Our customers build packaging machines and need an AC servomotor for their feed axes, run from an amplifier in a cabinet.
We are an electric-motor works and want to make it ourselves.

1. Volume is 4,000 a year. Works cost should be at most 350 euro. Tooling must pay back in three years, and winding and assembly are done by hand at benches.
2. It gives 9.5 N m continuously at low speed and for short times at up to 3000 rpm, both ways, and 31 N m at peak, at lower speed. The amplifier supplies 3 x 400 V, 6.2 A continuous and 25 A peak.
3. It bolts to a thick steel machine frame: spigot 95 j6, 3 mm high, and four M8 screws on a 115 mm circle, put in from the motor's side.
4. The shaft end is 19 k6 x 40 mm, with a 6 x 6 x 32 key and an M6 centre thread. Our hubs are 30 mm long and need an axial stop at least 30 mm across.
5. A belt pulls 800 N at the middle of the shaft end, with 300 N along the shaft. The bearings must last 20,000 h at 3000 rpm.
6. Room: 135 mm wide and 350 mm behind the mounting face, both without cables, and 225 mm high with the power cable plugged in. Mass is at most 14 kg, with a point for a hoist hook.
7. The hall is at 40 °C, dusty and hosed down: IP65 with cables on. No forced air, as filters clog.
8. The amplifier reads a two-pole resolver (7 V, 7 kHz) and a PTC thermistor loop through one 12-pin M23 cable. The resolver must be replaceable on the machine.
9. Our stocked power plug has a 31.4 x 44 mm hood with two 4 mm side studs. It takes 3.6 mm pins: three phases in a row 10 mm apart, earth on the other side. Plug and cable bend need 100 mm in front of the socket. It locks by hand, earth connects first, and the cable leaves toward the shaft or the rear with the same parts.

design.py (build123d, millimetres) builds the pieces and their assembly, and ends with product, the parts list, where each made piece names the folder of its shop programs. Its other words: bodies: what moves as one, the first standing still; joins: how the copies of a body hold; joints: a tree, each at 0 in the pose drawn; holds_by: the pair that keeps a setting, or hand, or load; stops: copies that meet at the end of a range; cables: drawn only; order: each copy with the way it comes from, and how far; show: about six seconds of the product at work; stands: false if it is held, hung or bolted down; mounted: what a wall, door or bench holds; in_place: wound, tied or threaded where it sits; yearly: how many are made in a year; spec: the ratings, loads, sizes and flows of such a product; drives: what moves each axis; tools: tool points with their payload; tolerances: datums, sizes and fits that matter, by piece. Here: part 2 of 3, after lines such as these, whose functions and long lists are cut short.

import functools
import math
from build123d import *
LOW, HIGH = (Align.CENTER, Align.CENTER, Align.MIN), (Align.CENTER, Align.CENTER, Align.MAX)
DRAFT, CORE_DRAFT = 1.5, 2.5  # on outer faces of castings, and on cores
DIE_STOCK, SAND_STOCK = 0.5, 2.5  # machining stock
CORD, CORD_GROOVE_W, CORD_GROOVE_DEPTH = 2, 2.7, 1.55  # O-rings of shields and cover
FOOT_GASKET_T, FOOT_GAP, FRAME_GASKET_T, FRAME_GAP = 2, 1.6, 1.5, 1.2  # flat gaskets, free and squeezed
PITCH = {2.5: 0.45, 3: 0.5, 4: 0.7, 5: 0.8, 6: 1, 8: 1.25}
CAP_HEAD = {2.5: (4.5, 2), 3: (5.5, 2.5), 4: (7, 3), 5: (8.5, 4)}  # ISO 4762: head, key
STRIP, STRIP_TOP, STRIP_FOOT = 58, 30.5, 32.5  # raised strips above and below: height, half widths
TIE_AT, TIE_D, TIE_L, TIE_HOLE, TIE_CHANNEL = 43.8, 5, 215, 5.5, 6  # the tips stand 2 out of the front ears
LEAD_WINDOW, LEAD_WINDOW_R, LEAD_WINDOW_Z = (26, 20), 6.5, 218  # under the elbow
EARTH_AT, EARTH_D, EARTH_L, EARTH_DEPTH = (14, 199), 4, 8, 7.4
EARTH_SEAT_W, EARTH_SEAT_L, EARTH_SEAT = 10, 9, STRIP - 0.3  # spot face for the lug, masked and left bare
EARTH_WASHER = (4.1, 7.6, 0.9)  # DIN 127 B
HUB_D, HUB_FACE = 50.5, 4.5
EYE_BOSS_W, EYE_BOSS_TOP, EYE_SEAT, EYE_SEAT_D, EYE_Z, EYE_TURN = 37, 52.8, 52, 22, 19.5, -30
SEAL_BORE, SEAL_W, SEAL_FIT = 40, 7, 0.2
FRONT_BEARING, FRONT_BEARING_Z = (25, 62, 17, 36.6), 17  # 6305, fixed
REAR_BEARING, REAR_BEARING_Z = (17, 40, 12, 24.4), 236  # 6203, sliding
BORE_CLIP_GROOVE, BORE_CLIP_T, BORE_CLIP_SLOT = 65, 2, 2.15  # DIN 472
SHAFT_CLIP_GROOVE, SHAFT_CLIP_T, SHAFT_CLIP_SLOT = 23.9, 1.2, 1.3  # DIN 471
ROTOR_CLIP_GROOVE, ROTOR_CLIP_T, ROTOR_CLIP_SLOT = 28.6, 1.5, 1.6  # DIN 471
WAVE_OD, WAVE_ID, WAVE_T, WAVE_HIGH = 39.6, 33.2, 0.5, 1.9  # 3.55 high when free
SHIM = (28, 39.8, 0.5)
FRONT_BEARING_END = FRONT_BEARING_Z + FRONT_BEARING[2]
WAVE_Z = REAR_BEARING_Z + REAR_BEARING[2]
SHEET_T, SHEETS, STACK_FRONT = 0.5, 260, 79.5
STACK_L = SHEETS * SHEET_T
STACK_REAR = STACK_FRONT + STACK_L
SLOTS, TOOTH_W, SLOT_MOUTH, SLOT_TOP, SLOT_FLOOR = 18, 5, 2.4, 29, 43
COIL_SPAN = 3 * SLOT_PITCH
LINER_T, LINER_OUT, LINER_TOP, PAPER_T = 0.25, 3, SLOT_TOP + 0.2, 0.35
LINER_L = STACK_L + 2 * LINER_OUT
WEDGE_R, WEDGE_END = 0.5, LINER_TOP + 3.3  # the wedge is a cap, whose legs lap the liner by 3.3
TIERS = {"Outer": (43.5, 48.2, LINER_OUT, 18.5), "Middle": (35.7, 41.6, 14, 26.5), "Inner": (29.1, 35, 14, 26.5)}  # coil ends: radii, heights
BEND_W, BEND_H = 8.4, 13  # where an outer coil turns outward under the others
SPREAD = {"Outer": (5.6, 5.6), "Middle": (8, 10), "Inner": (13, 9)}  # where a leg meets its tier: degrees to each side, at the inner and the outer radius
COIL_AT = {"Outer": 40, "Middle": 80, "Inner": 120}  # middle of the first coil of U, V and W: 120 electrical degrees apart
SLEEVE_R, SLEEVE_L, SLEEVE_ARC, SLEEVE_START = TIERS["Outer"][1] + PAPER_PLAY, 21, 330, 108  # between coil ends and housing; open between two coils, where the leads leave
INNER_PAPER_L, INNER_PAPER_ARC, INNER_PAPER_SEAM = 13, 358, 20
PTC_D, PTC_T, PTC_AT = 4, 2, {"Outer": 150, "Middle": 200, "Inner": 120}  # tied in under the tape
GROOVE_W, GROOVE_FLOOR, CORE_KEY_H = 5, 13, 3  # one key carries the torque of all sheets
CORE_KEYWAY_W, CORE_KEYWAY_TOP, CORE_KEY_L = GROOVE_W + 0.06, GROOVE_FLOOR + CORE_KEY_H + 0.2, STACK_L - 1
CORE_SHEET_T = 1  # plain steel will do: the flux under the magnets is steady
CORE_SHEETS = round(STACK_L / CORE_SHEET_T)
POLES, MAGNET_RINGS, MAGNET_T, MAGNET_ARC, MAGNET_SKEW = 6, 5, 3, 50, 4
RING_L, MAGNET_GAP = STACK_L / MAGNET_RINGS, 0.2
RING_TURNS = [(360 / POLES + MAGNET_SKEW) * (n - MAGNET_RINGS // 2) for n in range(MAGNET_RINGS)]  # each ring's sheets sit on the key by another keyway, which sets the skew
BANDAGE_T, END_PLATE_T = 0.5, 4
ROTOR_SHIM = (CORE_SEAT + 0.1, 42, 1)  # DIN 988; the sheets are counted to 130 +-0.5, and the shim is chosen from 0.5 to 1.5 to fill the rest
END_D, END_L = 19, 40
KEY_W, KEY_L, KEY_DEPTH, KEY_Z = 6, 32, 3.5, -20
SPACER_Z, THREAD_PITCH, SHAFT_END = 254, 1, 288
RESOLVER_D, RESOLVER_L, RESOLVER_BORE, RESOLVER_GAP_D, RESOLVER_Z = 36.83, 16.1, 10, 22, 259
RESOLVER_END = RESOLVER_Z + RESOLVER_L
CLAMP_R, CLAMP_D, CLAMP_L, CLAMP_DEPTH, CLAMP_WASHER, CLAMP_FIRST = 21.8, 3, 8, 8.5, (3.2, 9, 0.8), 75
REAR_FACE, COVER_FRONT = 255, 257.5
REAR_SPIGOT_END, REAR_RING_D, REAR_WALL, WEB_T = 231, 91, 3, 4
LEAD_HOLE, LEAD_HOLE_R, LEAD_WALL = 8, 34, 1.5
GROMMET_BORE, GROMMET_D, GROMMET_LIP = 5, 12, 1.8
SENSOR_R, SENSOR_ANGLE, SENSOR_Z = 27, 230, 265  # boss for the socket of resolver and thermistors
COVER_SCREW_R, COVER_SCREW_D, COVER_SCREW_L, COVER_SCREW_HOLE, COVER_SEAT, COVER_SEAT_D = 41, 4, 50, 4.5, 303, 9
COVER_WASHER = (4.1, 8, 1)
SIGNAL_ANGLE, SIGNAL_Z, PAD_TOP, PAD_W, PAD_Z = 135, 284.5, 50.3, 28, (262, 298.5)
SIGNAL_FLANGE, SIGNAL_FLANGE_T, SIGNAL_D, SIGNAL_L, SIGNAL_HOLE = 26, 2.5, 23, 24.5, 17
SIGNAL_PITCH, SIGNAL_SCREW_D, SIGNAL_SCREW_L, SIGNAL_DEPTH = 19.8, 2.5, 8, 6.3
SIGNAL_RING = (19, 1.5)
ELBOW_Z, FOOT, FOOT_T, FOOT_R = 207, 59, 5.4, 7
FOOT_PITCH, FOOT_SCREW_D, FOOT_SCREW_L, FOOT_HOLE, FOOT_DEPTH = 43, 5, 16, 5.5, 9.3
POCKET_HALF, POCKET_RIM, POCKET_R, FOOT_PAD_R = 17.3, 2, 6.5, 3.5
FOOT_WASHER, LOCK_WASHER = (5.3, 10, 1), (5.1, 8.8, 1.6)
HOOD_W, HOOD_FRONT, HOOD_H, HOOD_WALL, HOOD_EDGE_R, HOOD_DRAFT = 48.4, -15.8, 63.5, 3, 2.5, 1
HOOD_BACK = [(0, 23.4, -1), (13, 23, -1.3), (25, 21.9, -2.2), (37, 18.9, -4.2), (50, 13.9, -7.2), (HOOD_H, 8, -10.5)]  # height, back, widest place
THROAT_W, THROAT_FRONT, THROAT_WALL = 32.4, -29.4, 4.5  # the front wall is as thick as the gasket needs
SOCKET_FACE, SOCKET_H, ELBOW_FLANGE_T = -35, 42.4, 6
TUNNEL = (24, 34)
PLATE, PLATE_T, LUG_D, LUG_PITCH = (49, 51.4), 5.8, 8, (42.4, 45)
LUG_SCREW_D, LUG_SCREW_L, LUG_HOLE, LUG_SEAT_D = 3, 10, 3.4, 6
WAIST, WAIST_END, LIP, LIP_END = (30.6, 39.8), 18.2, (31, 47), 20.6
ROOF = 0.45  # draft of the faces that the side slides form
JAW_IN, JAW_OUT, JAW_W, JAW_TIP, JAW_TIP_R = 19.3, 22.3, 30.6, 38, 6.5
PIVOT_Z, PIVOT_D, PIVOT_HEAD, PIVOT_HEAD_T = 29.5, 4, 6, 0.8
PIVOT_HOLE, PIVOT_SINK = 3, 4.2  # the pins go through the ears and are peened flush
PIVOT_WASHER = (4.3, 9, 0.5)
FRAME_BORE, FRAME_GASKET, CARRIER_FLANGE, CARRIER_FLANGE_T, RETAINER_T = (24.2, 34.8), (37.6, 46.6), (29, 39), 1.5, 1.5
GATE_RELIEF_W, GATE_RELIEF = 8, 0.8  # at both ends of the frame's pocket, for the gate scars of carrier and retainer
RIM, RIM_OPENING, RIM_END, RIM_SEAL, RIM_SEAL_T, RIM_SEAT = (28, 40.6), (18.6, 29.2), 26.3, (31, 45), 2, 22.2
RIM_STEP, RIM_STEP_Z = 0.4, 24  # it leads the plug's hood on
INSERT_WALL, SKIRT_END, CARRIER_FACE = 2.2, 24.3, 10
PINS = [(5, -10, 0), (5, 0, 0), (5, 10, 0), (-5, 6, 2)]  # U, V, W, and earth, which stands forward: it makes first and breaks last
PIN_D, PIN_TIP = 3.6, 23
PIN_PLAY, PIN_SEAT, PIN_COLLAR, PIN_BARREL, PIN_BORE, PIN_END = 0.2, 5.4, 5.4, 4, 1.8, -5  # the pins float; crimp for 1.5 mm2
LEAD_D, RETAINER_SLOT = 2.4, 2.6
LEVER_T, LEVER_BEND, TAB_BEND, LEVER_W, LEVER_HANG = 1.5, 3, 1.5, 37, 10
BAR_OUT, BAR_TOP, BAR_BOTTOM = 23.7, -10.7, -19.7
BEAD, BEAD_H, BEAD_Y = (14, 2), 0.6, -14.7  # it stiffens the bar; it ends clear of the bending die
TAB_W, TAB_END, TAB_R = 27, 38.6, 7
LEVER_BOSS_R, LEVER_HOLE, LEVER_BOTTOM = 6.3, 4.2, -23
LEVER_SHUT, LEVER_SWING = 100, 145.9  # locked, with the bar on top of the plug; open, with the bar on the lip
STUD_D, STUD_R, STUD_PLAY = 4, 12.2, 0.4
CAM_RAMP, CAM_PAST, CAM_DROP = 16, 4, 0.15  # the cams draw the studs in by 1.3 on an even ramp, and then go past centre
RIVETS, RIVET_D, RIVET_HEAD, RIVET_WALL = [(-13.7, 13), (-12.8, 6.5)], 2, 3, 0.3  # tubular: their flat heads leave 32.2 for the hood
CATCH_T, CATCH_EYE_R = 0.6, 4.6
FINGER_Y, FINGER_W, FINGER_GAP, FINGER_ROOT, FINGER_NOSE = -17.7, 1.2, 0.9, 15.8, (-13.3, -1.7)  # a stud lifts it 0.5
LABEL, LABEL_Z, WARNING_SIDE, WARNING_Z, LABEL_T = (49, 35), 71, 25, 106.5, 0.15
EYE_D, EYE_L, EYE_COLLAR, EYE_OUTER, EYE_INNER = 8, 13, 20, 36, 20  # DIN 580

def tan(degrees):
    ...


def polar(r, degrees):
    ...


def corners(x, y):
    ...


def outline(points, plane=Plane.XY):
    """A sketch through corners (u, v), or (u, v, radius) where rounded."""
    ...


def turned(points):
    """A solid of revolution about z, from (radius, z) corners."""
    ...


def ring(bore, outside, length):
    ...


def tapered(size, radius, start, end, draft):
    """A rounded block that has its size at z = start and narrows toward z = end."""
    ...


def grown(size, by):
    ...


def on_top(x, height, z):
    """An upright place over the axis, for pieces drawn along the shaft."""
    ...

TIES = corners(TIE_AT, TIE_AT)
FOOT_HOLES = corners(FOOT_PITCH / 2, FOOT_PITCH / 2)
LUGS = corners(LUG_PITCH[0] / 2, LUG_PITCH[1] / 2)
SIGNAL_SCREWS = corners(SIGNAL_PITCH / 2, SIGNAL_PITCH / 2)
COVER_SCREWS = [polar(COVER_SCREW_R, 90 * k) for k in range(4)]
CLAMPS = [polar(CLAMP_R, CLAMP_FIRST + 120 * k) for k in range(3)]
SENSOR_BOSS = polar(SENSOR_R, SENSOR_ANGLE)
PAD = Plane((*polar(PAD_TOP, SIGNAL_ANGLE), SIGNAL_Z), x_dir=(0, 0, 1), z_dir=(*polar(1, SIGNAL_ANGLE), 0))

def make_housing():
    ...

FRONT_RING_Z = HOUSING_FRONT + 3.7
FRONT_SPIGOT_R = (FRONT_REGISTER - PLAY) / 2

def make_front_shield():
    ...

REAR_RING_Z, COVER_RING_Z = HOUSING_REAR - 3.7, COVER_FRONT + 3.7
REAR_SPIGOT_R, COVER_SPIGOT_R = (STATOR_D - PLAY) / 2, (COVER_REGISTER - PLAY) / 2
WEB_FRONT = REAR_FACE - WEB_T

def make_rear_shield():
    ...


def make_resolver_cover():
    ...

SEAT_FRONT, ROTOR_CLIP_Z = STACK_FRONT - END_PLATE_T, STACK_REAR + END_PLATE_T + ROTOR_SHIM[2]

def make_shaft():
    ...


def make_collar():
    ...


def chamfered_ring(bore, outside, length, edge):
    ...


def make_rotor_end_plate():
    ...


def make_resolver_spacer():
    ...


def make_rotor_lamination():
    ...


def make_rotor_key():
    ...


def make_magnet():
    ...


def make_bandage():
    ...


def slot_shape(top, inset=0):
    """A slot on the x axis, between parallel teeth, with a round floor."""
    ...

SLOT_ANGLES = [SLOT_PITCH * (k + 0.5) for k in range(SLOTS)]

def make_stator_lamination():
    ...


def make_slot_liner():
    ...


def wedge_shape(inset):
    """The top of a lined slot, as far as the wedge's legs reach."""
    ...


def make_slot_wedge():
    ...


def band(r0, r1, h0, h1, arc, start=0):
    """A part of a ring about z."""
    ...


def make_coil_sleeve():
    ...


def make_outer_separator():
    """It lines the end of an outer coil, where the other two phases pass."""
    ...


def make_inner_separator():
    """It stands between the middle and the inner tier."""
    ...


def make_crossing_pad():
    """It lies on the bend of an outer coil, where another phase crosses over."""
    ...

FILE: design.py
def coil(tier):
    """40 turns through two slots, three apart; the taped ends of the three phases lie one inside the other."""
    # the wires are drawn as one solid
    r0, r1, h0, h1 = TIERS[tier]
    a0, a1 = SPREAD[tier]
    half, legs = COIL_SPAN / 2 + max(a0, a1), [Plane.XY.rotated((0, 0, side * COIL_SPAN / 2)) for side in (-1, 1)]
    free = slot_shape(SLOT_TOP + PAPER_T, LINER_T)
    with BuildSketch() as in_slot:
        add(slot_shape(WEDGE_END, LINER_T))
        add(wedge_shape(PAPER_T))
    with BuildPart() as arch:
        add(band(r0, r1, h0, h1, 2 * half, -half))
        fillet(arch.edges().filter_by(GeomType.LINE).group_by(Axis.Z)[-1], 5)
        fillet([e for e in arch.edges().filter_by(GeomType.CIRCLE) if e.center().Z > h1 - 0.01], 1.4)
    with BuildPart() as neck:
        if tier == "Outer":  # the coil turns outward, under the others
            extrude(Plane.XY.offset(LINER_OUT) * free, BEND_H - LINER_OUT)
            with Locations((r0 + 2, 0, LINER_OUT)):
                Box(9, BEND_W, BEND_H - LINER_OUT, align=(Align.MAX, Align.CENTER, Align.MIN))
        else:  # the wires fan out
            with BuildSketch(Plane.XY.offset(LINER_OUT)):
                add(free)
            with BuildSketch(Plane.XY.offset(h0)):
                with BuildLine():
                    Line(polar(r1, a1), polar(r0, a0))
                    ThreePointArc(polar(r0, a0), (r0, 0), polar(r0, -a0))
                    Line(polar(r0, -a0), polar(r1, -a1))
                    ThreePointArc(polar(r1, -a1), (r1, 0), polar(r1, a1))
                make_face()
            loft(ruled=True)
    with BuildPart() as end:
        add(arch.part)
        with Locations(*legs):
            add(neck.part)
    with BuildPart() as wound:
        for leg in legs:
            extrude(leg.offset(-LINER_OUT) * in_slot.sketch, LINER_L)
        with Locations((0, 0, STACK_L), Location((0, 0, 0), (180, 0, 0))):
            add(end.part)
    return wound.part


def make_outer_coil():
    return coil("Outer")


def make_middle_coil():
    return coil("Middle")


def make_inner_coil():
    return coil("Inner")


# ---------------------------------------------------------------- power elbow

ELBOW_FACE = Plane((0, SOCKET_FACE, SOCKET_H), x_dir=(1, 0, 0), z_dir=(0, -1, 0))
FLANGE_BACK = Plane((0, SOCKET_FACE + ELBOW_FLANGE_T, SOCKET_H), x_dir=(1, 0, 0), z_dir=(0, 1, tan(HOOD_DRAFT)))  # the slide meets the die here


def socket_plate(more=0):
    with BuildSketch() as plate:
        Rectangle(*grown(PLATE, more))
        with Locations(*corners(LUG_PITCH[0] / 2 + 2, LUG_PITCH[1] / 2 + 2)):
            Rectangle(LUG_D / 2, LUG_D / 2, mode=Mode.SUBTRACT)
        with Locations(*LUGS):
            Circle(LUG_D / 2 + more)
    return plate.sketch


def hood(wall, bottom):
    """The hood and its throat: outside, or with wall the room in them."""
    top, draft = HOOD_H - wall, HOOD_DRAFT + 0.3 * bool(wall)
    with BuildPart() as body:
        for k, (height, back, widest) in enumerate(HOOD_BACK):
            z = bottom if k == 0 else min(height, top)
            half, front = HOOD_W / 2 - wall - z * tan(draft), HOOD_FRONT + wall + z * tan(draft)
            back -= wall * (1.1 if z == height or k == 0 else 0.7)
            widest += wall / 2
            with BuildSketch(Plane.XY.offset(z)) as section:
                with BuildLine():
                    Polyline((-half, widest), (-half, front), (half, front), (half, widest))
                    EllipticalCenterArc((0, widest), half, back - widest, start_angle=0, arc_size=180)
                make_face()
                fillet(section.vertices().group_by(Axis.Y)[0], 1.5 if wall else HOOD_EDGE_R + 0.5)
        loft()
        if not wall:
            fillet(body.faces().sort_by(Axis.Z)[-1].edges(), HOOD_EDGE_R)
        half, lean = THROAT_W / 2 - wall, (top - bottom) * tan(draft)
        if wall:
            with Locations((0, THROAT_FRONT + THROAT_WALL + 12, 0)):
                add(tapered((2 * half, 24), 2.5, bottom, top, draft))
        else:
            extrude(outline([(half, bottom), (half - lean, top, HOOD_EDGE_R), (lean - half, top, HOOD_EDGE_R), (-half, bottom)], Plane.XZ.offset(-THROAT_FRONT)), THROAT_FRONT - HOOD_FRONT - 8)
    return body.part


def pocket_corners(inset, front):
    """A cross between the foot's screws; its front arm reaches to front and has square corners."""
    half, reach, pad, r = POCKET_HALF - inset, FOOT / 2 - POCKET_RIM - inset, FOOT_PAD_R + inset, POCKET_R - inset
    right = [(half, -front), (half, -half, pad), (reach, -half, r), (reach, half, r), (half, half, pad), (half, reach, r)]
    return right + [(-x, *rest) for x, *rest in right[::-1]]


@functools.cache
def elbow_outside():
    with BuildPart() as flange:
        extrude(ELBOW_FACE.offset(-ELBOW_FLANGE_T - 1) * socket_plate(0.15), ELBOW_FLANGE_T + 1 + DIE_STOCK, taper=DRAFT)
        split(bisect_by=FLANGE_BACK, keep=Keep.BOTTOM)
    with BuildPart() as outside:
        add(tapered((FOOT + 0.2, FOOT + 0.2), FOOT_R, -DIE_STOCK, FOOT_T, 2))
        add(hood(0, 2))
        add(flange.part)
    return outside.part


@functools.cache
def elbow_room():
    return hood(HOOD_WALL, -2)


def elbow_tunnel():
    with BuildPart() as tunnel:
        with BuildSketch(ELBOW_FACE.offset(1)):
            RectangleRounded(*TUNNEL, 4)
        extrude(amount=-14, taper=CORE_DRAFT)
    return tunnel.part


def make_power_elbow():
    with BuildPart() as elbow:
        add(elbow_outside())
        add([elbow_room(), elbow_tunnel()], mode=Mode.SUBTRACT)
        Box(2 * FOOT, 2 * FOOT, 2, align=HIGH, mode=Mode.SUBTRACT)
        extrude(outline(pocket_corners(0, FOOT)), FOOT_GAP, mode=Mode.SUBTRACT)
        with Locations(*FOOT_HOLES):
            Cylinder(FOOT_HOLE / 2, FOOT_T + 1, align=LOW, mode=Mode.SUBTRACT)
        with Locations(ELBOW_FACE):
            Box(FOOT, FOOT, 2, align=LOW, mode=Mode.SUBTRACT)
            with Locations(*LUGS):
                Cylinder(LUG_SCREW_D / 2, ELBOW_FLANGE_T + 2, align=HIGH, mode=Mode.SUBTRACT)
    return elbow.part


FOOT_GASKET = pocket_corners(0.3, FOOT / 2 - 0.3)
# Its opening keeps the leads off the window's edge and clears the earth terminal, whichever way the elbow faces
OVER_WINDOW = (LEAD_WINDOW[0] / 2 - 1.5, LEAD_WINDOW_Z - ELBOW_Z + LEAD_WINDOW[1] / 2 - 1.5)
OVER_EARTH = (EARTH_AT[0] + EARTH_SEAT_W / 2, ELBOW_Z - EARTH_AT[1] + EARTH_SEAT_W / 2)
OPENING_QUARTER = [(*OVER_EARTH, 4.5), (OVER_WINDOW[0], OVER_EARTH[1], 1.5), (*OVER_WINDOW, 4.5)]
FOOT_OPENING = [(u * x, v * y, r) for u, v in corners(1, 1) for x, y, r in OPENING_QUARTER[::u * v]]


def make_foot_gasket():
    with BuildPart() as gasket:
        with BuildSketch():
            add(outline(FOOT_GASKET))
            add(outline(FOOT_OPENING), mode=Mode.SUBTRACT)
        extrude(amount=FOOT_GASKET_T)
    return gasket.part


# ---------------------------------------------------------------- power socket

SKIRT = grown(RIM_OPENING, INSERT_WALL)
FRAME_GASKET_SHAPE = (FRAME_GASKET, 7, grown(TUNNEL, 0.5), 4, FRAME_GASKET_T)  # outside, radius, opening, radius, thickness
RIM_SEAL_SHAPE = (RIM_SEAL, 6, grown(SKIRT, -0.2), 4, RIM_SEAL_T)
EAR_LEAN = (PIVOT_Z - LIP_END) * tan(DRAFT)
EAR_IN, EAR_OUT = JAW_IN - 0.25 + EAR_LEAN, JAW_OUT - EAR_LEAN  # at the pivot
CARRIER_BACK = FRAME_GAP + RETAINER_T
CARRIER_SEAT = CARRIER_BACK + CARRIER_FLANGE_T


def flat_ring(outside, outer_r, opening, inner_r, thickness):
    with BuildPart() as gasket:
        with BuildSketch():
            RectangleRounded(*outside, outer_r)
            RectangleRounded(*opening, inner_r, mode=Mode.SUBTRACT)
        extrude(amount=thickness)
    return gasket.part


def make_frame_gasket():
    return flat_ring(*FRAME_GASKET_SHAPE)


def make_rim_seal():
    return flat_ring(*RIM_SEAL_SHAPE)


def waist_gap(reach, half_height):
    """The room between the frame's plate and its lip."""
    x = PLATE[0] / 2 + 1.5
    right = [(0, PLATE_T + ROOF), (x, PLATE_T), (reach, PLATE_T), (reach, WAIST_END), (x, WAIST_END), (0, WAIST_END - ROOF)]
    with BuildPart() as gap:
        extrude(outline(right + [(-u, v) for u, v in right[-2:0:-1]], Plane.XZ), half_height, both=True)
    return gap.part


@functools.cache
def frame_casting():
    with BuildPart() as jaw:  # one of the two ears that carry the lever
        nose = (JAW_TIP - LIP_END) + JAW_TIP_R * 0.36
        extrude(outline([(-JAW_W / 2, LIP_END - 1), (JAW_W / 2, LIP_END - 1), (JAW_W / 2, LIP_END), (JAW_W / 2 - 1.2, LIP_END + 3.5, 6), (0, LIP_END + nose + 0.6, JAW_TIP_R), (1.2 - JAW_W / 2, LIP_END + 3.5, 6), (-JAW_W / 2, LIP_END)], Plane.YZ), JAW_OUT)
        lean = (JAW_TIP + 2 - LIP_END) * tan(DRAFT)
        extrude(outline([(JAW_IN - 0.25, LIP_END - 1), (JAW_OUT, LIP_END - 1), (JAW_OUT, LIP_END), (JAW_OUT - lean, JAW_TIP + 2), (JAW_IN - 0.25 + lean, JAW_TIP + 2), (JAW_IN - 0.25, LIP_END)], Plane.XZ), JAW_W, both=True, mode=Mode.INTERSECT)
    with BuildPart() as casting:
        extrude(Plane.XY.offset(PLATE_T + ROOF) * socket_plate(0.1), -PLATE_T - ROOF, taper=DRAFT)
        with BuildSketch(Plane.XY.offset(WAIST_END - ROOF)):
            RectangleRounded(*LIP, 6)
            Rectangle(2 * JAW_OUT, JAW_W)
        extrude(amount=LIP_END - WAIST_END + ROOF)
        add(waist_gap(FOOT, FOOT), mode=Mode.SUBTRACT)
        x, y = WAIST[0] / 2, WAIST[1] / 2
        extrude(outline([(x, y, 4), (0, y + ROOF), (-x, y, 4), (-x, -y, 4), (0, -y - ROOF), (x, -y, 4)], Plane.XY.offset(PLATE_T - 1)), WAIST_END - PLATE_T + 2)
        for y, t in ((0, 3.6), (JAW_W / 2 - 1.7, 2.6), (1.7 - JAW_W / 2, 2.6)):  # ribs behind the ears
            extrude(outline([(JAW_OUT, y - t / 2), (JAW_OUT, y + t / 2), (x - 1, y + t / 2 + 0.3), (1 - x, y + t / 2 + 0.3), (-JAW_OUT, y + t / 2), (-JAW_OUT, y - t / 2), (1 - x, y - t / 2 - 0.3), (x - 1, y - t / 2 - 0.3)],
                            Plane.XY.offset(PLATE_T - 1)), WAIST_END - PLATE_T + 2)
        add(jaw.part)
        add(jaw.part, rotation=(0, 0, 180))
        add(tapered(FRAME_BORE, 4.6, CARRIER_SEAT - 1, LIP_END + 1, DRAFT), mode=Mode.SUBTRACT)
        pocket = grown(CARRIER_FLANGE, 0.4)
        add(tapered(pocket, 5.4, 0, CARRIER_SEAT, 3), mode=Mode.SUBTRACT)
        add(tapered((GATE_RELIEF_W, pocket[1] + 2 * GATE_RELIEF), 1, 0, CARRIER_SEAT, 3), mode=Mode.SUBTRACT)
        add(tapered(grown(FRAME_GASKET, 0.4), 7.4, 0, FRAME_GAP, 5), mode=Mode.SUBTRACT)
    return casting.part


def make_socket_frame():
    with BuildPart() as frame:
        add(frame_casting())
        with Locations(*[(x, y, PLATE_T) for x, y in LUGS]):
            Cylinder(LUG_HOLE / 2, PLATE_T, align=HIGH, mode=Mode.SUBTRACT)
            Cylinder(LUG_SEAT_D / 2, 1, align=LOW, mode=Mode.SUBTRACT)
        with Locations(*[Location((side * EAR_OUT, 0, PIVOT_Z), (0, side * 90, 0)) for side in (-1, 1)]):
            add(turned([(0, -5), (PIVOT_HOLE / 2, -5), (PIVOT_HOLE / 2, (PIVOT_HOLE - PIVOT_SINK) / 2), (PIVOT_SINK / 2 + 1, 1), (0, 1)]), mode=Mode.SUBTRACT)
    return frame.part


def make_insert_rim():
    with BuildPart() as rim:
        add(tapered(RIM, 5.5, RIM_SEAT, RIM_STEP_Z, 1))
        add(tapered(grown(RIM, -RIM_STEP), 5.5 - RIM_STEP, RIM_STEP_Z, RIM_END, 1))
        fillet(rim.faces().sort_by(Axis.Z)[-1].edges(), 1)
        add(tapered(grown(SKIRT, -0.05), 3.9, RIM_SEAT, SKIRT_END, 1), mode=Mode.SUBTRACT)
        add(tapered(RIM_OPENING, 2, SKIRT_END, RIM_END, 1), mode=Mode.SUBTRACT)
    return rim.part


def make_contact_carrier():
    with BuildPart() as carrier:
        add(tapered(CARRIER_FLANGE, 5, CARRIER_BACK, CARRIER_SEAT, 1))
        add(tapered(SKIRT, 4.2, CARRIER_SEAT, SKIRT_END, 0.7))
        add(tapered(RIM_OPENING, 2, SKIRT_END, CARRIER_FACE, 0.7), mode=Mode.SUBTRACT)
        add(tapered(grown(RIM_OPENING, 0.1), 2, CARRIER_BACK, CARRIER_FACE - INSERT_WALL, 1), mode=Mode.SUBTRACT)
        for x, y, forward in PINS:  # a sleeve round each pin
            with Locations((x, y, PIN_SEAT + forward)):
                Cone(3.1, 3.2, CARRIER_FACE - PIN_SEAT - forward - 1, align=LOW)
                Cylinder((PIN_D + PIN_PLAY) / 2, CARRIER_FACE, align=LOW, mode=Mode.SUBTRACT)
    return carrier.part


def retainer_blank():
    x, y, forward = PINS[-1]
    with BuildPart() as blank:
        add(tapered(CARRIER_FLANGE, 5, FRAME_GAP, CARRIER_BACK, 1))
        with Locations((x, y, CARRIER_BACK)):  # under the earth pin's collar
            Cone(3.4, 3.3, forward, align=LOW)
    return blank.part


def make_contact_retainer():
    """It lies behind the pins' collars and takes the push of the plug; the crimped leads enter by its slots."""
    with BuildPart() as retainer:
        add(retainer_blank())
        with BuildSketch():
            for x, y, _ in PINS:
                with Locations((x, y)):
                    Circle(PIN_BARREL / 2 + 0.15)
                with Locations((x + math.copysign(6, x), y)):
                    Rectangle(12, RETAINER_SLOT)
        extrude(amount=CARRIER_FACE, mode=Mode.SUBTRACT)
    return retainer.part


PIN_OUT = [(0.8, PIN_TIP), (PIN_D / 2 - 0.3, PIN_TIP - 0.5), (PIN_D / 2, PIN_TIP - 1.4), (PIN_D / 2, PIN_SEAT - PIN_PLAY), (PIN_COLLAR / 2, PIN_SEAT - PIN_PLAY), (PIN_COLLAR / 2, CARRIER_BACK)]
PIN_TAIL = [(PIN_BARREL / 2 - 0.2, PIN_END), (PIN_BARREL / 2, PIN_END + 0.2), (PIN_BARREL / 2, CARRIER_BACK)]
PIN_CRIMP = 6  # depth of the crimp barrel


def make_contact_pin():
    return turned([(0, PIN_TIP), *PIN_OUT, *PIN_TAIL[::-1], (PIN_BORE / 2, PIN_END), (PIN_BORE / 2, PIN_END + PIN_CRIMP), (0, PIN_END + PIN_CRIMP + PIN_BORE / 2 / tan(59))])


LEVER_IN = LEVER_W / 2 - LEVER_T
PIVOT_START = LEVER_IN - PIVOT_HEAD_T - 0.02
PIVOT_SHOULDER, PIVOT_L = EAR_IN - 0.04 - PIVOT_START, EAR_OUT - PIVOT_START
PIVOT_BODY = [(PIVOT_D / 2, PIVOT_SHOULDER), (PIVOT_D / 2, PIVOT_HEAD_T), (PIVOT_HEAD / 2, PIVOT_HEAD_T), (PIVOT_HEAD / 2, 0)]

def make_pivot_pin():
    """A shoulder rivet, as set; its shoulder gives the wave washer its room."""
    neck = PIVOT_HOLE / 2
    return turned([(0, PIVOT_L), (PIVOT_SINK / 2, PIVOT_L), (neck, PIVOT_L - PIVOT_SINK / 2 + neck), (neck, PIVOT_SHOULDER), *PIVOT_BODY, (0, 0)])


# The heel of each cheek rests on the corner of the frame's lip
HEEL = (LIP_END - PIVOT_Z) * math.cos(math.radians(LEVER_HANG)) + JAW_W / 2 * math.sin(math.radians(LEVER_HANG))
BEND_START = BAR_OUT - LEVER_T - LEVER_BEND
CAM_SHUT = 90 + LEVER_SHUT - LEVER_HANG  # where a stud lies in the shut lever


def cam_flank(degrees):
    """A point of the face that draws the stud, so far before dead centre."""
    r = STUD_R + STUD_D / 2 + STUD_R * math.radians(degrees) * tan(CAM_RAMP)
    return polar(r, CAM_SHUT + CAM_PAST + degrees)


@functools.cache
def lever_cheek():
    """One side of the lever, in (y, z), up to where it bends into the bar."""
    with BuildSketch() as cheek:
        add(outline([(BAR_TOP, BEND_START), (BAR_BOTTOM, BEND_START), (LEVER_BOTTOM, 10, 10), (LEVER_BOTTOM + 0.4, HEEL, 5), (0, HEEL), polar(LEVER_BOSS_R, 45)]))
        Circle(LEVER_BOSS_R)
        inner = STUD_R - STUD_D / 2 - STUD_PLAY
        with BuildLine():
            ThreePointArc(*[cam_flank(a) for a in (-CAM_PAST, 13, 30)])
            Line(cam_flank(30), polar(inner, CAM_SHUT + 50))
            ThreePointArc(*[polar(inner, CAM_SHUT + a) for a in (50, 25, 0)])
            Line(polar(inner, CAM_SHUT), cam_flank(-CAM_PAST))
        make_face(mode=Mode.SUBTRACT)
        with Locations(polar(STUD_R + (CAM_DROP - STUD_PLAY) / 2, CAM_SHUT)):
            Circle((STUD_D + STUD_PLAY + CAM_DROP) / 2, mode=Mode.SUBTRACT)
        Circle(LEVER_HOLE / 2, mode=Mode.SUBTRACT)
        with Locations(*RIVETS):
            Circle(RIVET_D / 2 + 0.05, mode=Mode.SUBTRACT)
    return cheek.sketch


def make_locking_lever():
    out, big = LEVER_W / 2, LEVER_BEND + LEVER_T
    with BuildPart() as tab:
        low = BAR_BOTTOM - TAB_BEND - LEVER_T
        extrude(outline([(BAR_BOTTOM + 1, BAR_OUT), (BAR_BOTTOM + 1, BAR_OUT - LEVER_T), (low, BAR_OUT - LEVER_T, TAB_BEND + LEVER_T), (low, TAB_END), (low + LEVER_T, TAB_END), (low + LEVER_T, BAR_OUT, TAB_BEND)], Plane.YZ), TAB_W / 2, both=True)
        fillet(tab.edges().filter_by(Axis.Y).group_by(Axis.Z)[-1], TAB_R)
    with BuildPart() as lever:
        with BuildSketch(Plane.XZ.offset(-BAR_TOP)):
            add(outline([(out, 0), (out, BAR_OUT, big), (-out, BAR_OUT, big), (-out, 0), (-LEVER_IN, 0), (-LEVER_IN, BAR_OUT - LEVER_T, LEVER_BEND), (LEVER_IN, BAR_OUT - LEVER_T, LEVER_BEND), (LEVER_IN, 0)]))
            Rectangle(2 * LEVER_W, 2 * BEND_START, mode=Mode.SUBTRACT)
        extrude(amount=BAR_TOP - BAR_BOTTOM)
        for x in (-out, LEVER_IN):
            extrude(Plane.YZ.offset(x) * lever_cheek(), LEVER_T)
        add(tab.part)
        for z, mode in ((BAR_OUT, Mode.ADD), (BAR_OUT - LEVER_T, Mode.SUBTRACT)):
            with Locations((0, BEAD_Y, 0)):
                add(tapered(grown(BEAD, BEAD_H), 0.9 + BEAD_H, z, z + BEAD_H, 45), mode=mode)
    return lever.part


def make_lever_catch():
    """Held by two rivets, its eye round the pivot's head; its finger snaps behind the plug's stud and keeps the lever shut."""
    top, back, gap, (y, z) = BEND_START - 0.2, FINGER_Y - FINGER_W, FINGER_Y + FINGER_GAP, FINGER_NOSE
    with BuildPart() as catch:
        with BuildSketch():
            add(outline([(back, top, 1), (BAR_TOP - 0.7, top, 2), polar(CATCH_EYE_R, 45), polar(CATCH_EYE_R, 200), (-8, 3.2, 3), (gap, 3.2, 2), (gap, FINGER_ROOT, 0.4), (FINGER_Y, FINGER_ROOT, 0.4),
                         (FINGER_Y, z + 3, 1), (y, z, 0.8), (y - 3.4, z - 3.4, 0.8), (back, z - 3.4, 0.8)]))
            Circle(CATCH_EYE_R)
            Circle(PIVOT_HEAD / 2 + 0.1, mode=Mode.SUBTRACT)
            with Locations(*RIVETS):
                Circle(RIVET_D / 2 + 0.05, mode=Mode.SUBTRACT)
        extrude(amount=CATCH_T)
    return catch.part


# ---------------------------------------------------------------- bought parts

def cap_screw(d, length):
    head, key = CAP_HEAD[d]
    with BuildPart() as screw:
        add(turned([(0, -length), (0.38 * d, -length), (d / 2, 0.12 * d - length), (d / 2, 0), (head / 2, 0), (head / 2, 0.9 * d), (head / 2 - 0.08 * d, d), (0, d)]))
        with BuildSketch(Plane.XY.offset(d)):
            RegularPolygon(key / 2, 6, major_radius=False)
        extrude(amount=-0.55 * d, mode=Mode.SUBTRACT)
    return screw.part


def inner_ring(bore, outside, width, shoulder):
    a, b = bore / 2, shoulder / 2
    return turned([(a + 0.3, 0), (b, 0), (b, 0.3 * width), (b - 1.2, width / 2), (b, 0.7 * width), (b, width), (a + 0.3, width), (a, width - 0.3), (a, 0.3)])


def outer_ring(bore, outside, width, shoulder):
    """With its balls and shields, which lie a little below the faces."""
    a, b, c = shoulder / 2 + 0.05, outside / 2 - (shoulder - bore) / 2, outside / 2
    return turned([(a, 0.5), (b, 0.5), (b, 0), (c - 0.3, 0), (c, 0.3), (c, width - 0.3), (c - 0.3, width), (b, width), (b, width - 0.5), (a, width - 0.5),
                   (a, 0.7 * width), (a - 1.2, width / 2), (a, 0.3 * width)])


def make_lip_seal():
    r, h, w = FRONT_BEARING[0] / 2, (SEAL_BORE + SEAL_FIT - FRONT_BEARING[0]) / 2, SEAL_W
    case = [(0.93, 0), (1, 0.1), (1, 0.9), (0.93, 1), (0.76, 1), (0.72, 0.95), (0.72, 0.28)]
    lips = [(0.3, 0.28), (0.25, 0.42), (0.3, 0.56), (0.4, 0.62), (0.4, 0.72), (0.36, 0.88), (0.3, 0.95), (0.23, 0.95), (0, 0.72), (0.205, 0.28), (0.2, 0.18), (0, 0.1), (0, 0.04), (0.22, 0)]
    return turned([(r + a * h, b * w) for a, b in case] + [(r + a * w, b * w) for a, b in lips])


def make_bore_circlip():
    outer, lug, back, hole, gap = BORE_CLIP_GROOVE / 2, 7.3, 5.5, 2.5, 8.1
    reach, across = outer - lug + hole, gap / 2 + hole
    turn = math.asin(across / reach)
    with BuildPart() as clip:
        with BuildSketch() as flat:
            Circle(outer + back)
            with Locations((0, -0.2 * back)):
                Circle(outer - 0.8 * back, mode=Mode.SUBTRACT)
            with Locations(Location((0, 0, 0), (0, 0, math.degrees(turn)))):
                with Locations((-gap / 4, -outer)):
                    Rectangle(2 * hole + gap / 2, 2 * lug)
            mirror(about=Plane.YZ)
            Circle(outer, mode=Mode.INTERSECT)
            Rectangle(gap, 2 * outer, align=(Align.CENTER, Align.MAX), mode=Mode.SUBTRACT)
            fillet(flat.vertices(), 0.2 * back)
            with Locations(*[(side * across, -reach * math.cos(turn)) for side in (-1, 1)]):
                Circle(hole / 2, mode=Mode.SUBTRACT)
        extrude(amount=BORE_CLIP_T)
    return clip.part


def shaft_circlip(groove_d, thickness, lug, back):
    inner, hole, wide, gap = groove_d / 2, 2, 4, 4.2
    across = gap / 2 + wide / 2
    with BuildPart() as clip:
        with BuildSketch() as flat:
            with Locations((0, 0.2 * back)):
                Circle(inner + 0.8 * back)
            with Locations((-across, -0.6 * inner), (across, -0.6 * inner)):
                Rectangle(wide, inner + lug, align=(Align.CENTER, Align.MAX))
            Circle(inner + lug, mode=Mode.INTERSECT)
            Circle(inner, mode=Mode.SUBTRACT)
            Rectangle(gap, inner + 2 * lug, align=(Align.CENTER, Align.MAX), mode=Mode.SUBTRACT)
            fillet(flat.vertices(), 0.15 * back)
            down = math.sqrt((inner + lug - hole) ** 2 - across**2)
            with Locations((-across, -down), (across, -down)):
                Circle(hole / 2, mode=Mode.SUBTRACT)
        extrude(amount=thickness)
    return clip.part


def make_shaft_circlip():
    return shaft_circlip(SHAFT_CLIP_GROOVE, SHAFT_CLIP_T, 4.4, 3)


def make_rotor_circlip():
    return shaft_circlip(ROTOR_CLIP_GROOVE, ROTOR_CLIP_T, 5, 3.5)


def make_grommet():
    a, b, c, lip = GROMMET_BORE / 2, LEAD_HOLE / 2, GROMMET_D / 2, GROMMET_LIP
    return turned([(a, lip, 0.3), (c, lip, 0.6), (c, 0, 0.6), (b, 0), (b, -LEAD_WALL), (c, -LEAD_WALL, 0.6), (c, -LEAD_WALL - lip, 0.6), (a, -LEAD_WALL - lip, 0.3)])


def make_wave_washer():
    wave = (WAVE_HIGH - WAVE_T) / 2
    edges = [Edge.make_spline([(*polar(d / 2, a), wave + polar(wave, 3 * a)[0]) for a in range(0, 360, 10)], periodic=True) for d in (WAVE_ID, WAVE_OD)]
    with BuildPart() as washer:
        extrude(Face.make_surface_from_curves(*edges), amount=WAVE_T, dir=(0, 0, 1))
    return washer.part


def o_ring(bore, cord):
    with BuildPart() as seal:
        Torus((bore + cord) / 2, cord / 2)
    return seal.part


def make_key():
    with BuildPart() as key:
        with BuildSketch():
            SlotOverall(KEY_L, KEY_W)
        extrude(amount=KEY_W)
        chamfer(key.edges().group_by(Axis.Z)[0] + key.edges().group_by(Axis.Z)[-1], 0.3)
    return key.part


def make_eye_bolt():
    wire = (EYE_OUTER - EYE_INNER) / 2
    with BuildPart() as bolt:
        add(turned([(0, -EYE_L), (EYE_D / 2 - 0.75, -EYE_L), (EYE_D / 2, 0.75 - EYE_L), (EYE_D / 2, 0), (EYE_COLLAR / 2, 0), (EYE_COLLAR / 2 - 0.3, 4, 1), (wire / 3, 7), (0, 7)]))
        with Locations(Location((0, 0, EYE_OUTER / 2 + 0.05), (90, 0, 0))):
            Torus((EYE_OUTER - wire) / 2, wire / 2)
    return bolt.part


def split_washer(bore, outside, thickness):
    with BuildPart() as washer:
        add(ring(bore, outside, thickness))
        with Locations(Location((outside / 2, 0, thickness / 2), (30, 0, 0))):
            Box(outside / 2 + 1, 0.3, 6, mode=Mode.SUBTRACT)
    return washer.part


def make_resolver_nut():
    across, body, high = 16, 8.4, 11.4
    with BuildPart() as nut:
        with BuildSketch():
            RegularPolygon(across / 2, 6, major_radius=False)
        extrude(amount=body)
        add(chamfered_ring(RESOLVER_BORE - 3, 18.6, body, 1.3), mode=Mode.INTERSECT)
        add(turned([(0, body), (7.5, body), (7.5, high, 1.1), (0, high)]))
        Cylinder(RESOLVER_BORE / 2, high, align=LOW, mode=Mode.SUBTRACT)
    return nut.part


def make_resolver_stator():
    a, b, n = RESOLVER_GAP_D / 2, RESOLVER_D / 2, RESOLVER_L
    with BuildPart() as stator:
        add(turned([(a + 1, 1), (b - 3, 1), (b - 3, 0), (b, 0), (b, n), (b - 2.5, n), (b - 2.5, n - 1), (a + 1, n - 1), (a + 1, n - 4), (a, n - 4), (a, 4), (a + 1, 4)]))
        with Locations(Location((0, 0, n), (0, 0, CLAMP_FIRST - 30))):  # slots, by which it is turned to zero
            Box(RESOLVER_D + 1, 2, 1, align=HIGH, mode=Mode.SUBTRACT)
    return stator.part


def make_resolver_rotor():
    a, b, n = RESOLVER_BORE / 2, RESOLVER_GAP_D / 2 - 0.3, RESOLVER_L
    return turned([(a, 0), (a + 3, 0), (a + 3, 1.5), (b - 1, 1.5), (b - 1, 4), (b, 4), (b, n - 4), (b - 1, n - 4), (b - 1, n - 1.5), (a + 3, n - 1.5), (a + 3, n), (a, n)])


SIGNAL_GROOVE = 1.15
SIGNAL_PINS = [polar(6, 40 * k) for k in range(9)] + [polar(2.3, 120 * k) for k in range(3)]


def make_signal_socket():
    r, n, mid = SIGNAL_D / 2, SIGNAL_L, (SIGNAL_RING[0] + SIGNAL_RING[1]) / 2
    with BuildPart() as shell:
        with BuildSketch():
            RectangleRounded(SIGNAL_FLANGE, SIGNAL_FLANGE, 3)
            with Locations(*SIGNAL_SCREWS):
                Circle(1.35, mode=Mode.SUBTRACT)
        extrude(amount=SIGNAL_FLANGE_T)
        add(turned([(0, 0), (r - 0.2, 0), (r - 0.2, 6), (r - 0.9, 6.3), (r - 0.9, 8), (r - 0.2, 8.3), (r - 0.2, n - 9), (r - 0.8, n - 8.6), (r - 0.8, n - 7.6), (r, n - 7), (r, n - 0.5), (r - 0.5, n), (0, n)]))
        add(turned([(0, 0), (8, 0), (8, n - 13), (r - 1.2, n - 13), (r - 1.2, n), (0, n)]), mode=Mode.SUBTRACT)
        add(ring(2 * mid - 2.1, 2 * mid + 2.1, SIGNAL_GROOVE), mode=Mode.SUBTRACT)
    return shell.part


def make_signal_insert():
    with BuildPart() as insert:
        add(turned([(0, -3), (8, -3), (8.4, 0), (8, 0), (8, SIGNAL_L - 13), (SIGNAL_D / 2 - 1.2, SIGNAL_L - 13), (SIGNAL_D / 2 - 1.2, SIGNAL_L - 10), (0, SIGNAL_L - 10)]))
        with Locations(*SIGNAL_PINS):
            add(make_signal_pin(), mode=Mode.SUBTRACT)
    return insert.part


def make_signal_pin():
    return turned([(0, -4), (0.7, -4), (0.7, 3), (1.1, 3), (1.1, 6), (0.5, 6), (0.5, SIGNAL_L - 4, 0.4), (0, SIGNAL_L - 4)])


TERMINAL_T, TERMINAL_L, TERMINAL_TUBE, TERMINAL_BARREL = 0.8, 12, 3.9, 5


def make_earth_terminal():
    with BuildPart() as lug:
        with BuildSketch():
            Circle(4)
            with Locations((4, 0)):
                Rectangle(7, TERMINAL_TUBE - 0.9)
            Circle(2.15, mode=Mode.SUBTRACT)
        extrude(amount=TERMINAL_T)
        with Locations(Location((TERMINAL_L, 0, TERMINAL_TUBE / 2), (0, 90, 0))):
            Cylinder(TERMINAL_TUBE / 2, TERMINAL_BARREL, align=HIGH)
            Cylinder(TERMINAL_TUBE / 2 - TERMINAL_T, TERMINAL_BARREL - 0.6, align=HIGH, mode=Mode.SUBTRACT)
    return lug.part


def make_rivet():
    grip, bore = LEVER_T + CATCH_T, RIVET_D / 2 - RIVET_WALL
    return turned([(bore, RIVET_WALL), (RIVET_HEAD / 2, RIVET_WALL), (RIVET_HEAD / 2, 0), (RIVET_D / 2, 0), (RIVET_D / 2, -grip), (1.4, -grip), (1.4, -grip - 0.5, 0.3), (bore, -grip - 0.5, 0.3)])


# Socket and plug of the sensor leads, drawn from the screw of the socket's lug; the plug comes from +y
SENSOR_BODY, SENSOR_X, SENSOR_BACK, SENSOR_MOUTH, SENSOR_PLUG_END = (8, 14), 8, -9, 3, 10
SENSOR_LUG, SENSOR_WALL, SENSOR_NOSE_L, SENSOR_BARB = (7, 2), 0.8, 7, 0.6
SENSOR_WAYS = [(SENSOR_X + side * 1.5, SENSOR_BODY[1] / 2 + 3 * (k - 1.5)) for side in (-1, 1) for k in range(4)]


def sensor_block(start, end, inset=0):
    """Where it is inset, one corner is cut off as a key."""
    x0, x1, z0, z1 = SENSOR_X - SENSOR_BODY[0] / 2 + inset, SENSOR_X + SENSOR_BODY[0] / 2 - inset, inset, SENSOR_BODY[1] - inset
    corner = [(x1 - 1.2, z0), (x1, z0 + 1.2)] if inset else [(x1, z0)]
    with BuildPart() as block:
        extrude(outline([(x0, z0), *corner, (x1, z1), (x0, z1)], Plane.XZ.offset(-end)), end - start)
    return block.part


def make_sensor_socket():
    top, y = SENSOR_BODY[1], SENSOR_MOUTH
    with BuildPart() as socket:
        add(sensor_block(SENSOR_BACK, y))
        extrude(outline([(y - 1, top), (y - 3, top + SENSOR_BARB), (y - 4, top + SENSOR_BARB), (y - 4, top)], Plane.YZ.offset(SENSOR_X)), 1.5, both=True)
        with BuildSketch():
            Circle(SENSOR_LUG[0] / 2)
            Rectangle(SENSOR_X, SENSOR_LUG[0] - 2, align=(Align.MIN, Align.CENTER))
            Circle(CLAMP_D / 2 + 0.1, mode=Mode.SUBTRACT)
        extrude(amount=SENSOR_LUG[1])
        add(sensor_block(y - SENSOR_NOSE_L, y, SENSOR_WALL), mode=Mode.SUBTRACT)
    return socket.part


def make_sensor_plug():
    top, y, end = SENSOR_BODY[1], SENSOR_MOUTH, SENSOR_PLUG_END
    under = top + SENSOR_BARB + 0.1
    latch = [(end, top), (end, under + 0.8), (y - 6, under + 0.8), (y - 6, under), (y - 5, top + 0.1), (y - 4.1, top + 0.1), (y - 4.1, under), (end - 2, under), (end - 2, top)]
    with BuildPart() as plug:
        add([sensor_block(y, end), sensor_block(y - SENSOR_NOSE_L + 0.2, y, SENSOR_WALL + 0.1)])
        extrude(outline(latch, Plane.YZ.offset(SENSOR_X)), 2, both=True)
    return plug.part


def make_rating_label():
    with BuildPart() as label:
        with BuildSketch():
            RectangleRounded(*LABEL, 2)
        extrude(amount=LABEL_T)
    return label.part


def make_warning_label():
    with BuildPart() as label:
        with BuildSketch() as flat:
            RegularPolygon(WARNING_SIDE / math.sqrt(3) + 1, 3, rotation=-90)
            fillet(flat.vertices(), 1)
        extrude(amount=LABEL_T)
    return label.part


# ---------------------------------------------------------------- places

MOTOR = Plane((0, 0, STRIP), x_dir=(-1, 0, 0), z_dir=(0, 1, 0)).location
ELBOW = Location((0, ELBOW_Z, 2 * STRIP))
SOCKET = ELBOW * ELBOW_FACE.location
LEVER = SOCKET * Location((0, 0, PIVOT_Z), (LEVER_HANG, 0, 0))
SIGNAL = MOTOR * PAD.location
SENSOR = MOTOR * Location((*SENSOR_BOSS, SENSOR_Z), (0, 0, SENSOR_ANGLE))
EARTH = MOTOR * on_top(EARTH_AT[0], EARTH_SEAT, EARTH_AT[1]) * Rot(0, 0, 180)


def along(z, turn=0, x=0, y=0):
    return MOTOR * Location((x, y, z), (0, 0, turn))


def both_ends(turns, height=0):
    """On the front and on the rear of the stack, pointing away from it."""
    return [*[along(STACK_FRONT - height, a) * Rot(180, 0, 0) for a in turns], *[along(STACK_REAR + height, a) for a in turns]]


def sideways(place, side, x, y=0, z=0):
    """On a cheek of the lever, pointing outward."""
    return place * Location((side * x, y, z), (0, side * 90, 0))


def on_tier(tier, angle, lift=0):
    """Radius, angle and z of a point on the rear end of a tier of coils."""
    r0, r1, _, h1 = TIERS[tier]
    return (r0 + r1) / 2, angle, STACK_REAR + h1 + lift


def round_about(r, angle, z):
    """A place whose x points outward, and whose y points round the axis."""
    return along(z, angle) * Location((r, 0, 0))


COIL_TURNS = {tier: [COIL_AT[tier] + 120 * k for k in range(3)] for tier in TIERS}
RING_BORES = [2 * (r - CORD_GROOVE_DEPTH) for r in (FRONT_SPIGOT_R, REAR_SPIGOT_R, COVER_SPIGOT_R)]  # as fitted, stretched by 1%

if __name__ == "__main__":
    stator_sheet, rotor_sheet, magnet, liner, wedge = make_stator_lamination(), make_rotor_lamination(), make_magnet(), make_slot_liner(), make_slot_wedge()
    outer_coil, middle_coil, inner_coil, separator, crossing_pad = make_outer_coil(), make_middle_coil(), make_inner_coil(), make_outer_separator(), make_crossing_pad()
    end_plate, contact_pin, signal_pin, pivot_pin, catch, rivet = make_rotor_end_plate(), make_contact_pin(), make_signal_pin(), make_pivot_pin(), make_lever_catch(), make_rivet()
    assembly = Compound(children=[
        MOTOR * make_housing(),  # Housing-1
        MOTOR * make_front_shield(),  # Front shield-1
        MOTOR * make_rear_shield(),  # Rear shield-1
        MOTOR * make_resolver_cover(),  # Resolver cover-1
        *[along(REAR_FACE, 0, x, y) * cap_screw(TIE_D, TIE_L) for x, y in TIES],  # Tie bolt
        along(FRONT_RING_Z) * o_ring(RING_BORES[0], CORD),  # Front O-ring-1
        along(REAR_RING_Z) * o_ring(RING_BORES[1], CORD),  # Rear O-ring-1
        along(COVER_RING_Z) * o_ring(RING_BORES[2], CORD),  # Cover O-ring-1
        *[along(COVER_SEAT, 0, x, y) * ring(*COVER_WASHER) for x, y in COVER_SCREWS],  # Sealing washer
        *[along(COVER_SEAT + COVER_WASHER[2], 0, x, y) * cap_screw(COVER_SCREW_D, COVER_SCREW_L) for x, y in COVER_SCREWS],  # Cover screw
        MOTOR * on_top(0, EYE_SEAT, EYE_Z) * Rot(0, 0, EYE_TURN) * make_eye_bolt(),  # Eye bolt-1
        MOTOR * on_top(0, STRIP, LABEL_Z) * make_rating_label(),  # Rating label-1
        MOTOR * on_top(0, STRIP, WARNING_Z) * make_warning_label(),  # Warning label-1

        *[along(STACK_FRONT + k * SHEET_T) * stator_sheet for k in range(SHEETS)],  # Stator lamination
        *[along(STACK_FRONT - LINER_OUT, a) * liner for a in SLOT_ANGLES],  # Slot liner
        *[along(STACK_FRONT - LINER_OUT, a) * wedge for a in SLOT_ANGLES],  # Slot wedge
        *[along(STACK_FRONT, a) * outer_coil for a in COIL_TURNS["Outer"]],  # Outer coil
        *[along(STACK_FRONT, a) * middle_coil for a in COIL_TURNS["Middle"]],  # Middle coil
        *[along(STACK_FRONT, a) * inner_coil for a in COIL_TURNS["Inner"]],  # Inner coil
        *[round_about(*on_tier(tier, a)) * Cylinder(PTC_D / 2, PTC_T, align=LOW) for tier, a in PTC_AT.items()],  # Thermistor
        *[place * separator for place in both_ends(COIL_TURNS["Outer"])],  # Outer separator
        *[place * crossing_pad for place in both_ends([a + side * COIL_SPAN / 2 for a in COIL_TURNS["Outer"] for side in (-1, 1)], BEND_H)],  # Crossing pad
        *[place * make_inner_separator() for place in both_ends([INNER_PAPER_SEAM], TIERS["Middle"][2])],  # Inner separator
        *[along(z, SLEEVE_START) * make_coil_sleeve() for z in (STACK_FRONT - SLEEVE_L, STACK_REAR)],  # Coil sleeve

        MOTOR * make_shaft(),  # Shaft-1
        MOTOR * on_top(0, END_D / 2 - KEY_DEPTH, KEY_Z) * Rot(0, 0, 90) * make_key(),  # Key-1
        MOTOR * make_collar(),  # Collar-1
        *[along(z) * end_plate for z in (SEAT_FRONT, STACK_REAR)],  # Rotor end plate
        along((STACK_FRONT + STACK_REAR - CORE_KEY_L) / 2, y=GROOVE_FLOOR + CORE_KEY_H / 2) * make_rotor_key(),  # Rotor key-1
        *[along(STACK_FRONT + k * CORE_SHEET_T, RING_TURNS[k * MAGNET_RINGS // CORE_SHEETS]) * rotor_sheet for k in range(CORE_SHEETS)],  # Rotor lamination
        *[along(STACK_FRONT + n * RING_L + MAGNET_GAP / 2, 360 / POLES * k + MAGNET_SKEW * (n - MAGNET_RINGS // 2)) * magnet for n in range(MAGNET_RINGS) for k in range(POLES)],  # Magnet
        along(SEAT_FRONT + 0.5) * make_bandage(),  # Bandage-1
        along(STACK_REAR + END_PLATE_T) * ring(*ROTOR_SHIM),  # Rotor shim-1
        along(ROTOR_CLIP_Z) * make_rotor_circlip(),  # Rotor circlip-1

        along(HUB_FACE) * make_lip_seal(),  # Lip seal-1
        along(FRONT_BEARING_Z - SHAFT_CLIP_T) * make_shaft_circlip(),  # Shaft circlip-1
        along(FRONT_BEARING_Z) * inner_ring(*FRONT_BEARING),  # Front bearing inner-1
        along(FRONT_BEARING_Z) * outer_ring(*FRONT_BEARING),  # Front bearing outer-1
        along(FRONT_BEARING_END) * make_bore_circlip(),  # Bore circlip-1
        along(REAR_BEARING_Z) * inner_ring(*REAR_BEARING),  # Rear bearing inner-1
        along(REAR_BEARING_Z) * outer_ring(*REAR_BEARING),  # Rear bearing outer-1
        along(WAVE_Z) * make_wave_washer(),  # Wave washer-1
        along(WAVE_Z + WAVE_HIGH) * ring(*SHIM),  # Shim-1

        along(SPACER_Z) * make_resolver_spacer(),  # Resolver spacer-1
        along(RESOLVER_Z) * make_resolver_rotor(),  # Resolver rotor-1
        along(RESOLVER_Z) * make_resolver_stator(),  # Resolver stator-1
        along(RESOLVER_END) * make_resolver_nut(),  # Resolver nut-1
        *[along(RESOLVER_END, 0, x, y) * ring(*CLAMP_WASHER) for x, y in CLAMPS],  # Clamp washer
        *[along(RESOLVER_END + CLAMP_WASHER[2], 0, x, y) * cap_screw(CLAMP_D, CLAMP_L) for x, y in CLAMPS],  # Clamp screw
        along(REAR_FACE, 0, *polar(LEAD_HOLE_R, SIGNAL_ANGLE)) * make_grommet(),  # Grommet-1
        SENSOR * make_sensor_socket(),  # Sensor socket-1
        SENSOR * Location((0, 0, SENSOR_LUG[1])) * cap_screw(CLAMP_D, CLAMP_L),  # Sensor screw-1
        SENSOR * make_sensor_plug(),  # Sensor plug-1

        SIGNAL * make_signal_socket(),  # Signal socket-1
        SIGNAL * make_signal_insert(),  # Signal insert-1
        *[SIGNAL * Location((x, y, 0)) * signal_pin for x, y in SIGNAL_PINS],  # Signal pin
        SIGNAL * Location((0, 0, SIGNAL_GROOVE / 2)) * o_ring(*SIGNAL_RING),  # Signal O-ring-1
        *[SIGNAL * Location((x, y, SIGNAL_FLANGE_T)) * cap_screw(SIGNAL_SCREW_D, SIGNAL_SCREW_L) for x, y in SIGNAL_SCREWS],  # Signal screw

        EARTH * make_earth_terminal(),  # Earth terminal-1
        EARTH * Location((0, 0, TERMINAL_T)) * split_washer(*EARTH_WASHER),  # Earth washer-1
        EARTH * Location((0, 0, TERMINAL_T + EARTH_WASHER[2])) * cap_screw(EARTH_D, EARTH_L),  # Earth screw-1
        ELBOW * Location((0, 0, (FOOT_GAP - FOOT_GASKET_T) / 2)) * make_foot_gasket(),  # Foot gasket-1
        ELBOW * make_power_elbow(),  # Power elbow-1
        *[ELBOW * Location((x, y, FOOT_T)) * ring(*FOOT_WASHER) for x, y in FOOT_HOLES],  # Foot washer
        *[ELBOW * Location((x, y, FOOT_T + FOOT_WASHER[2])) * split_washer(*LOCK_WASHER) for x, y in FOOT_HOLES],  # Lock washer
        *[ELBOW * Location((x, y, FOOT_T + FOOT_WASHER[2] + LOCK_WASHER[2])) * cap_screw(FOOT_SCREW_D, FOOT_SCREW_L) for x, y in FOOT_HOLES],  # Foot screw

        SOCKET * Location((0, 0, (FRAME_GAP - FRAME_GASKET_T) / 2)) * make_frame_gasket(),  # Frame gasket-1
        SOCKET * make_socket_frame(),  # Socket frame-1
        *[SOCKET * Location((x, y, PLATE_T)) * cap_screw(LUG_SCREW_D, LUG_SCREW_L) for x, y in LUGS],  # Frame screw
        SOCKET * make_contact_carrier(),  # Contact carrier-1
        *[SOCKET * Location(at) * contact_pin for at in PINS],  # Contact pin
        SOCKET * make_contact_retainer(),  # Contact retainer-1
        SOCKET * Location((0, 0, (LIP_END + RIM_SEAT - RIM_SEAL_T) / 2)) * make_rim_seal(),  # Rim seal-1
        SOCKET * make_insert_rim(),  # Insert rim-1
        LEVER * make_locking_lever(),  # Locking lever-1
        *[LEVER * Plane.YZ.offset(x).location * catch for x in (-LEVER_IN, LEVER_IN - CATCH_T)],  # Lever catch
        *[sideways(LEVER, side, LEVER_IN - CATCH_T, *at) * Rot(180, 0, 0) * rivet for side in (-1, 1) for at in RIVETS],  # Catch rivet
        *[sideways(LEVER, side, LEVER_W / 2) * ring(*PIVOT_WASHER) for side in (-1, 1)],  # Pivot washer
        *[sideways(LEVER, side, PIVOT_START) * pivot_pin for side in (-1, 1)],  # Pivot pin
    ])


# ---------------------------------------------------------------- product

def copies(name, count):
    return [f"{name}-{k + 1}" for k in range(count)]


def spot(place, point, way=None):
    """A point of a cable, and the way that it runs there."""
    at = (place * Location(point)).position
    return ["frame", list(at)] + ([list((place * Location(Vector(point) + Vector(way))).position - at)] if way else [])


def cable(d, colour, *through):
    return {"d": d, "finish": colour + " plastic", "through": list(through)}

def inside(r, angle, z, way=(0, 1, 0)):
    """A point of a cable in the motor; its way is outward, round, rearward."""
    return spot(round_about(r, angle, z), (0, 0, 0), way)


def link(tier, start):
    """A sleeved wire along the coil ends, from the higher side of one coil to the lower side of the next of its phase."""
    return cable(1.4, "white", *[inside(*on_tier(tier, start + a, 0.7)) for a in (COIL_TAIL, 60, 120 - COIL_TAIL)])


def down_to_window(angle):
    """Between the middle tier and the rear shield's spigot."""
    return [inside(LANE_R, angle, REAR_SPIGOT_END - 1, (0, 0, -1)), inside(LANE_R + 7.5, angle, REAR_SPIGOT_END - 8.5, (1, 0, 0))]


def to_pin(k):
    x, y, forward = PINS[k]
    return [spot(SOCKET, (x, y, PIN_END - 7), (0, 0, 1)), spot(SOCKET, (x, y, PIN_END + forward), (0, 0, 1))]


def to_signal(number):
    x, y = SIGNAL_PINS[number - 1]
    return [spot(SIGNAL, (x, y, -9), (0, 0, 1)), spot(SIGNAL, (x, y, -4), (0, 0, 1))]


def to_sensor(k):
    x, z = SENSOR_WAYS[k]
    return [inside(SENSOR_R + x - 1, SENSOR_ANGLE - 45, SENSOR_Z + z), spot(SENSOR, (x, SENSOR_BACK, z), (0, 1, 0))]


def pigtail(k, colour, number):
    """From the sensor plug to a signal pin, in a service loop round the cover."""
    x, z = SENSOR_WAYS[k]
    loop = [inside(r, angle, SIGNAL_Z - 3 + 1.1 * k) for r, angle in ((31, 330), (30, 20), (28, 70), (25, 105))]
    return cable(0.9, colour, spot(SENSOR, (x, SENSOR_PLUG_END, z), (0, 1, 0)), inside(SENSOR_R + x - 2, SENSOR_ANGLE + 45, SENSOR_Z + z + 1), *loop, *to_signal(number))


def through_web(side):
    return [inside(LEAD_HOLE_R + 0.7 * side, SIGNAL_ANGLE, z, (0, 0, 1)) for z in (WEB_FRONT - 4, REAR_FACE + 4)]


def on_bead(tier, side, way=(0, 1, 0)):
    r, angle, z = on_tier(tier, PTC_AT[tier], PTC_T / 2)
    return inside(r, angle + side * math.degrees(PTC_D / 2 / r), z, way)


def thread(d, place, depth, male=False, pitch=None):
    return {"male": male, "d": d, "pitch": pitch or PITCH[d], "from": list(place.position), "to": list((place * Location((0, 0, -depth))).position)}


def put(names, way, travel, **more):
    return {"put": [names] if isinstance(names, str) else names, "from": list(way), "travel": travel, **more}


def way_of(place, way=(0, 0, 1)):
    return list((place * Location(way)).position - place.position)


FRONT, REAR, UP, RIGHT, LEFT = (0, -1, 0), (0, 1, 0), (0, 0, 1), (1, 0, 0), (-1, 0, 0)
STATOR_SHEETS, ROTOR_SHEETS, MAGNETS = copies("Stator lamination", SHEETS), copies("Rotor lamination", CORE_SHEETS), copies("Magnet", POLES * MAGNET_RINGS)
LINERS, WEDGES, SEPARATORS, PADS = copies("Slot liner", SLOTS), copies("Slot wedge", SLOTS), copies("Outer separator", 6), copies("Crossing pad", 12)
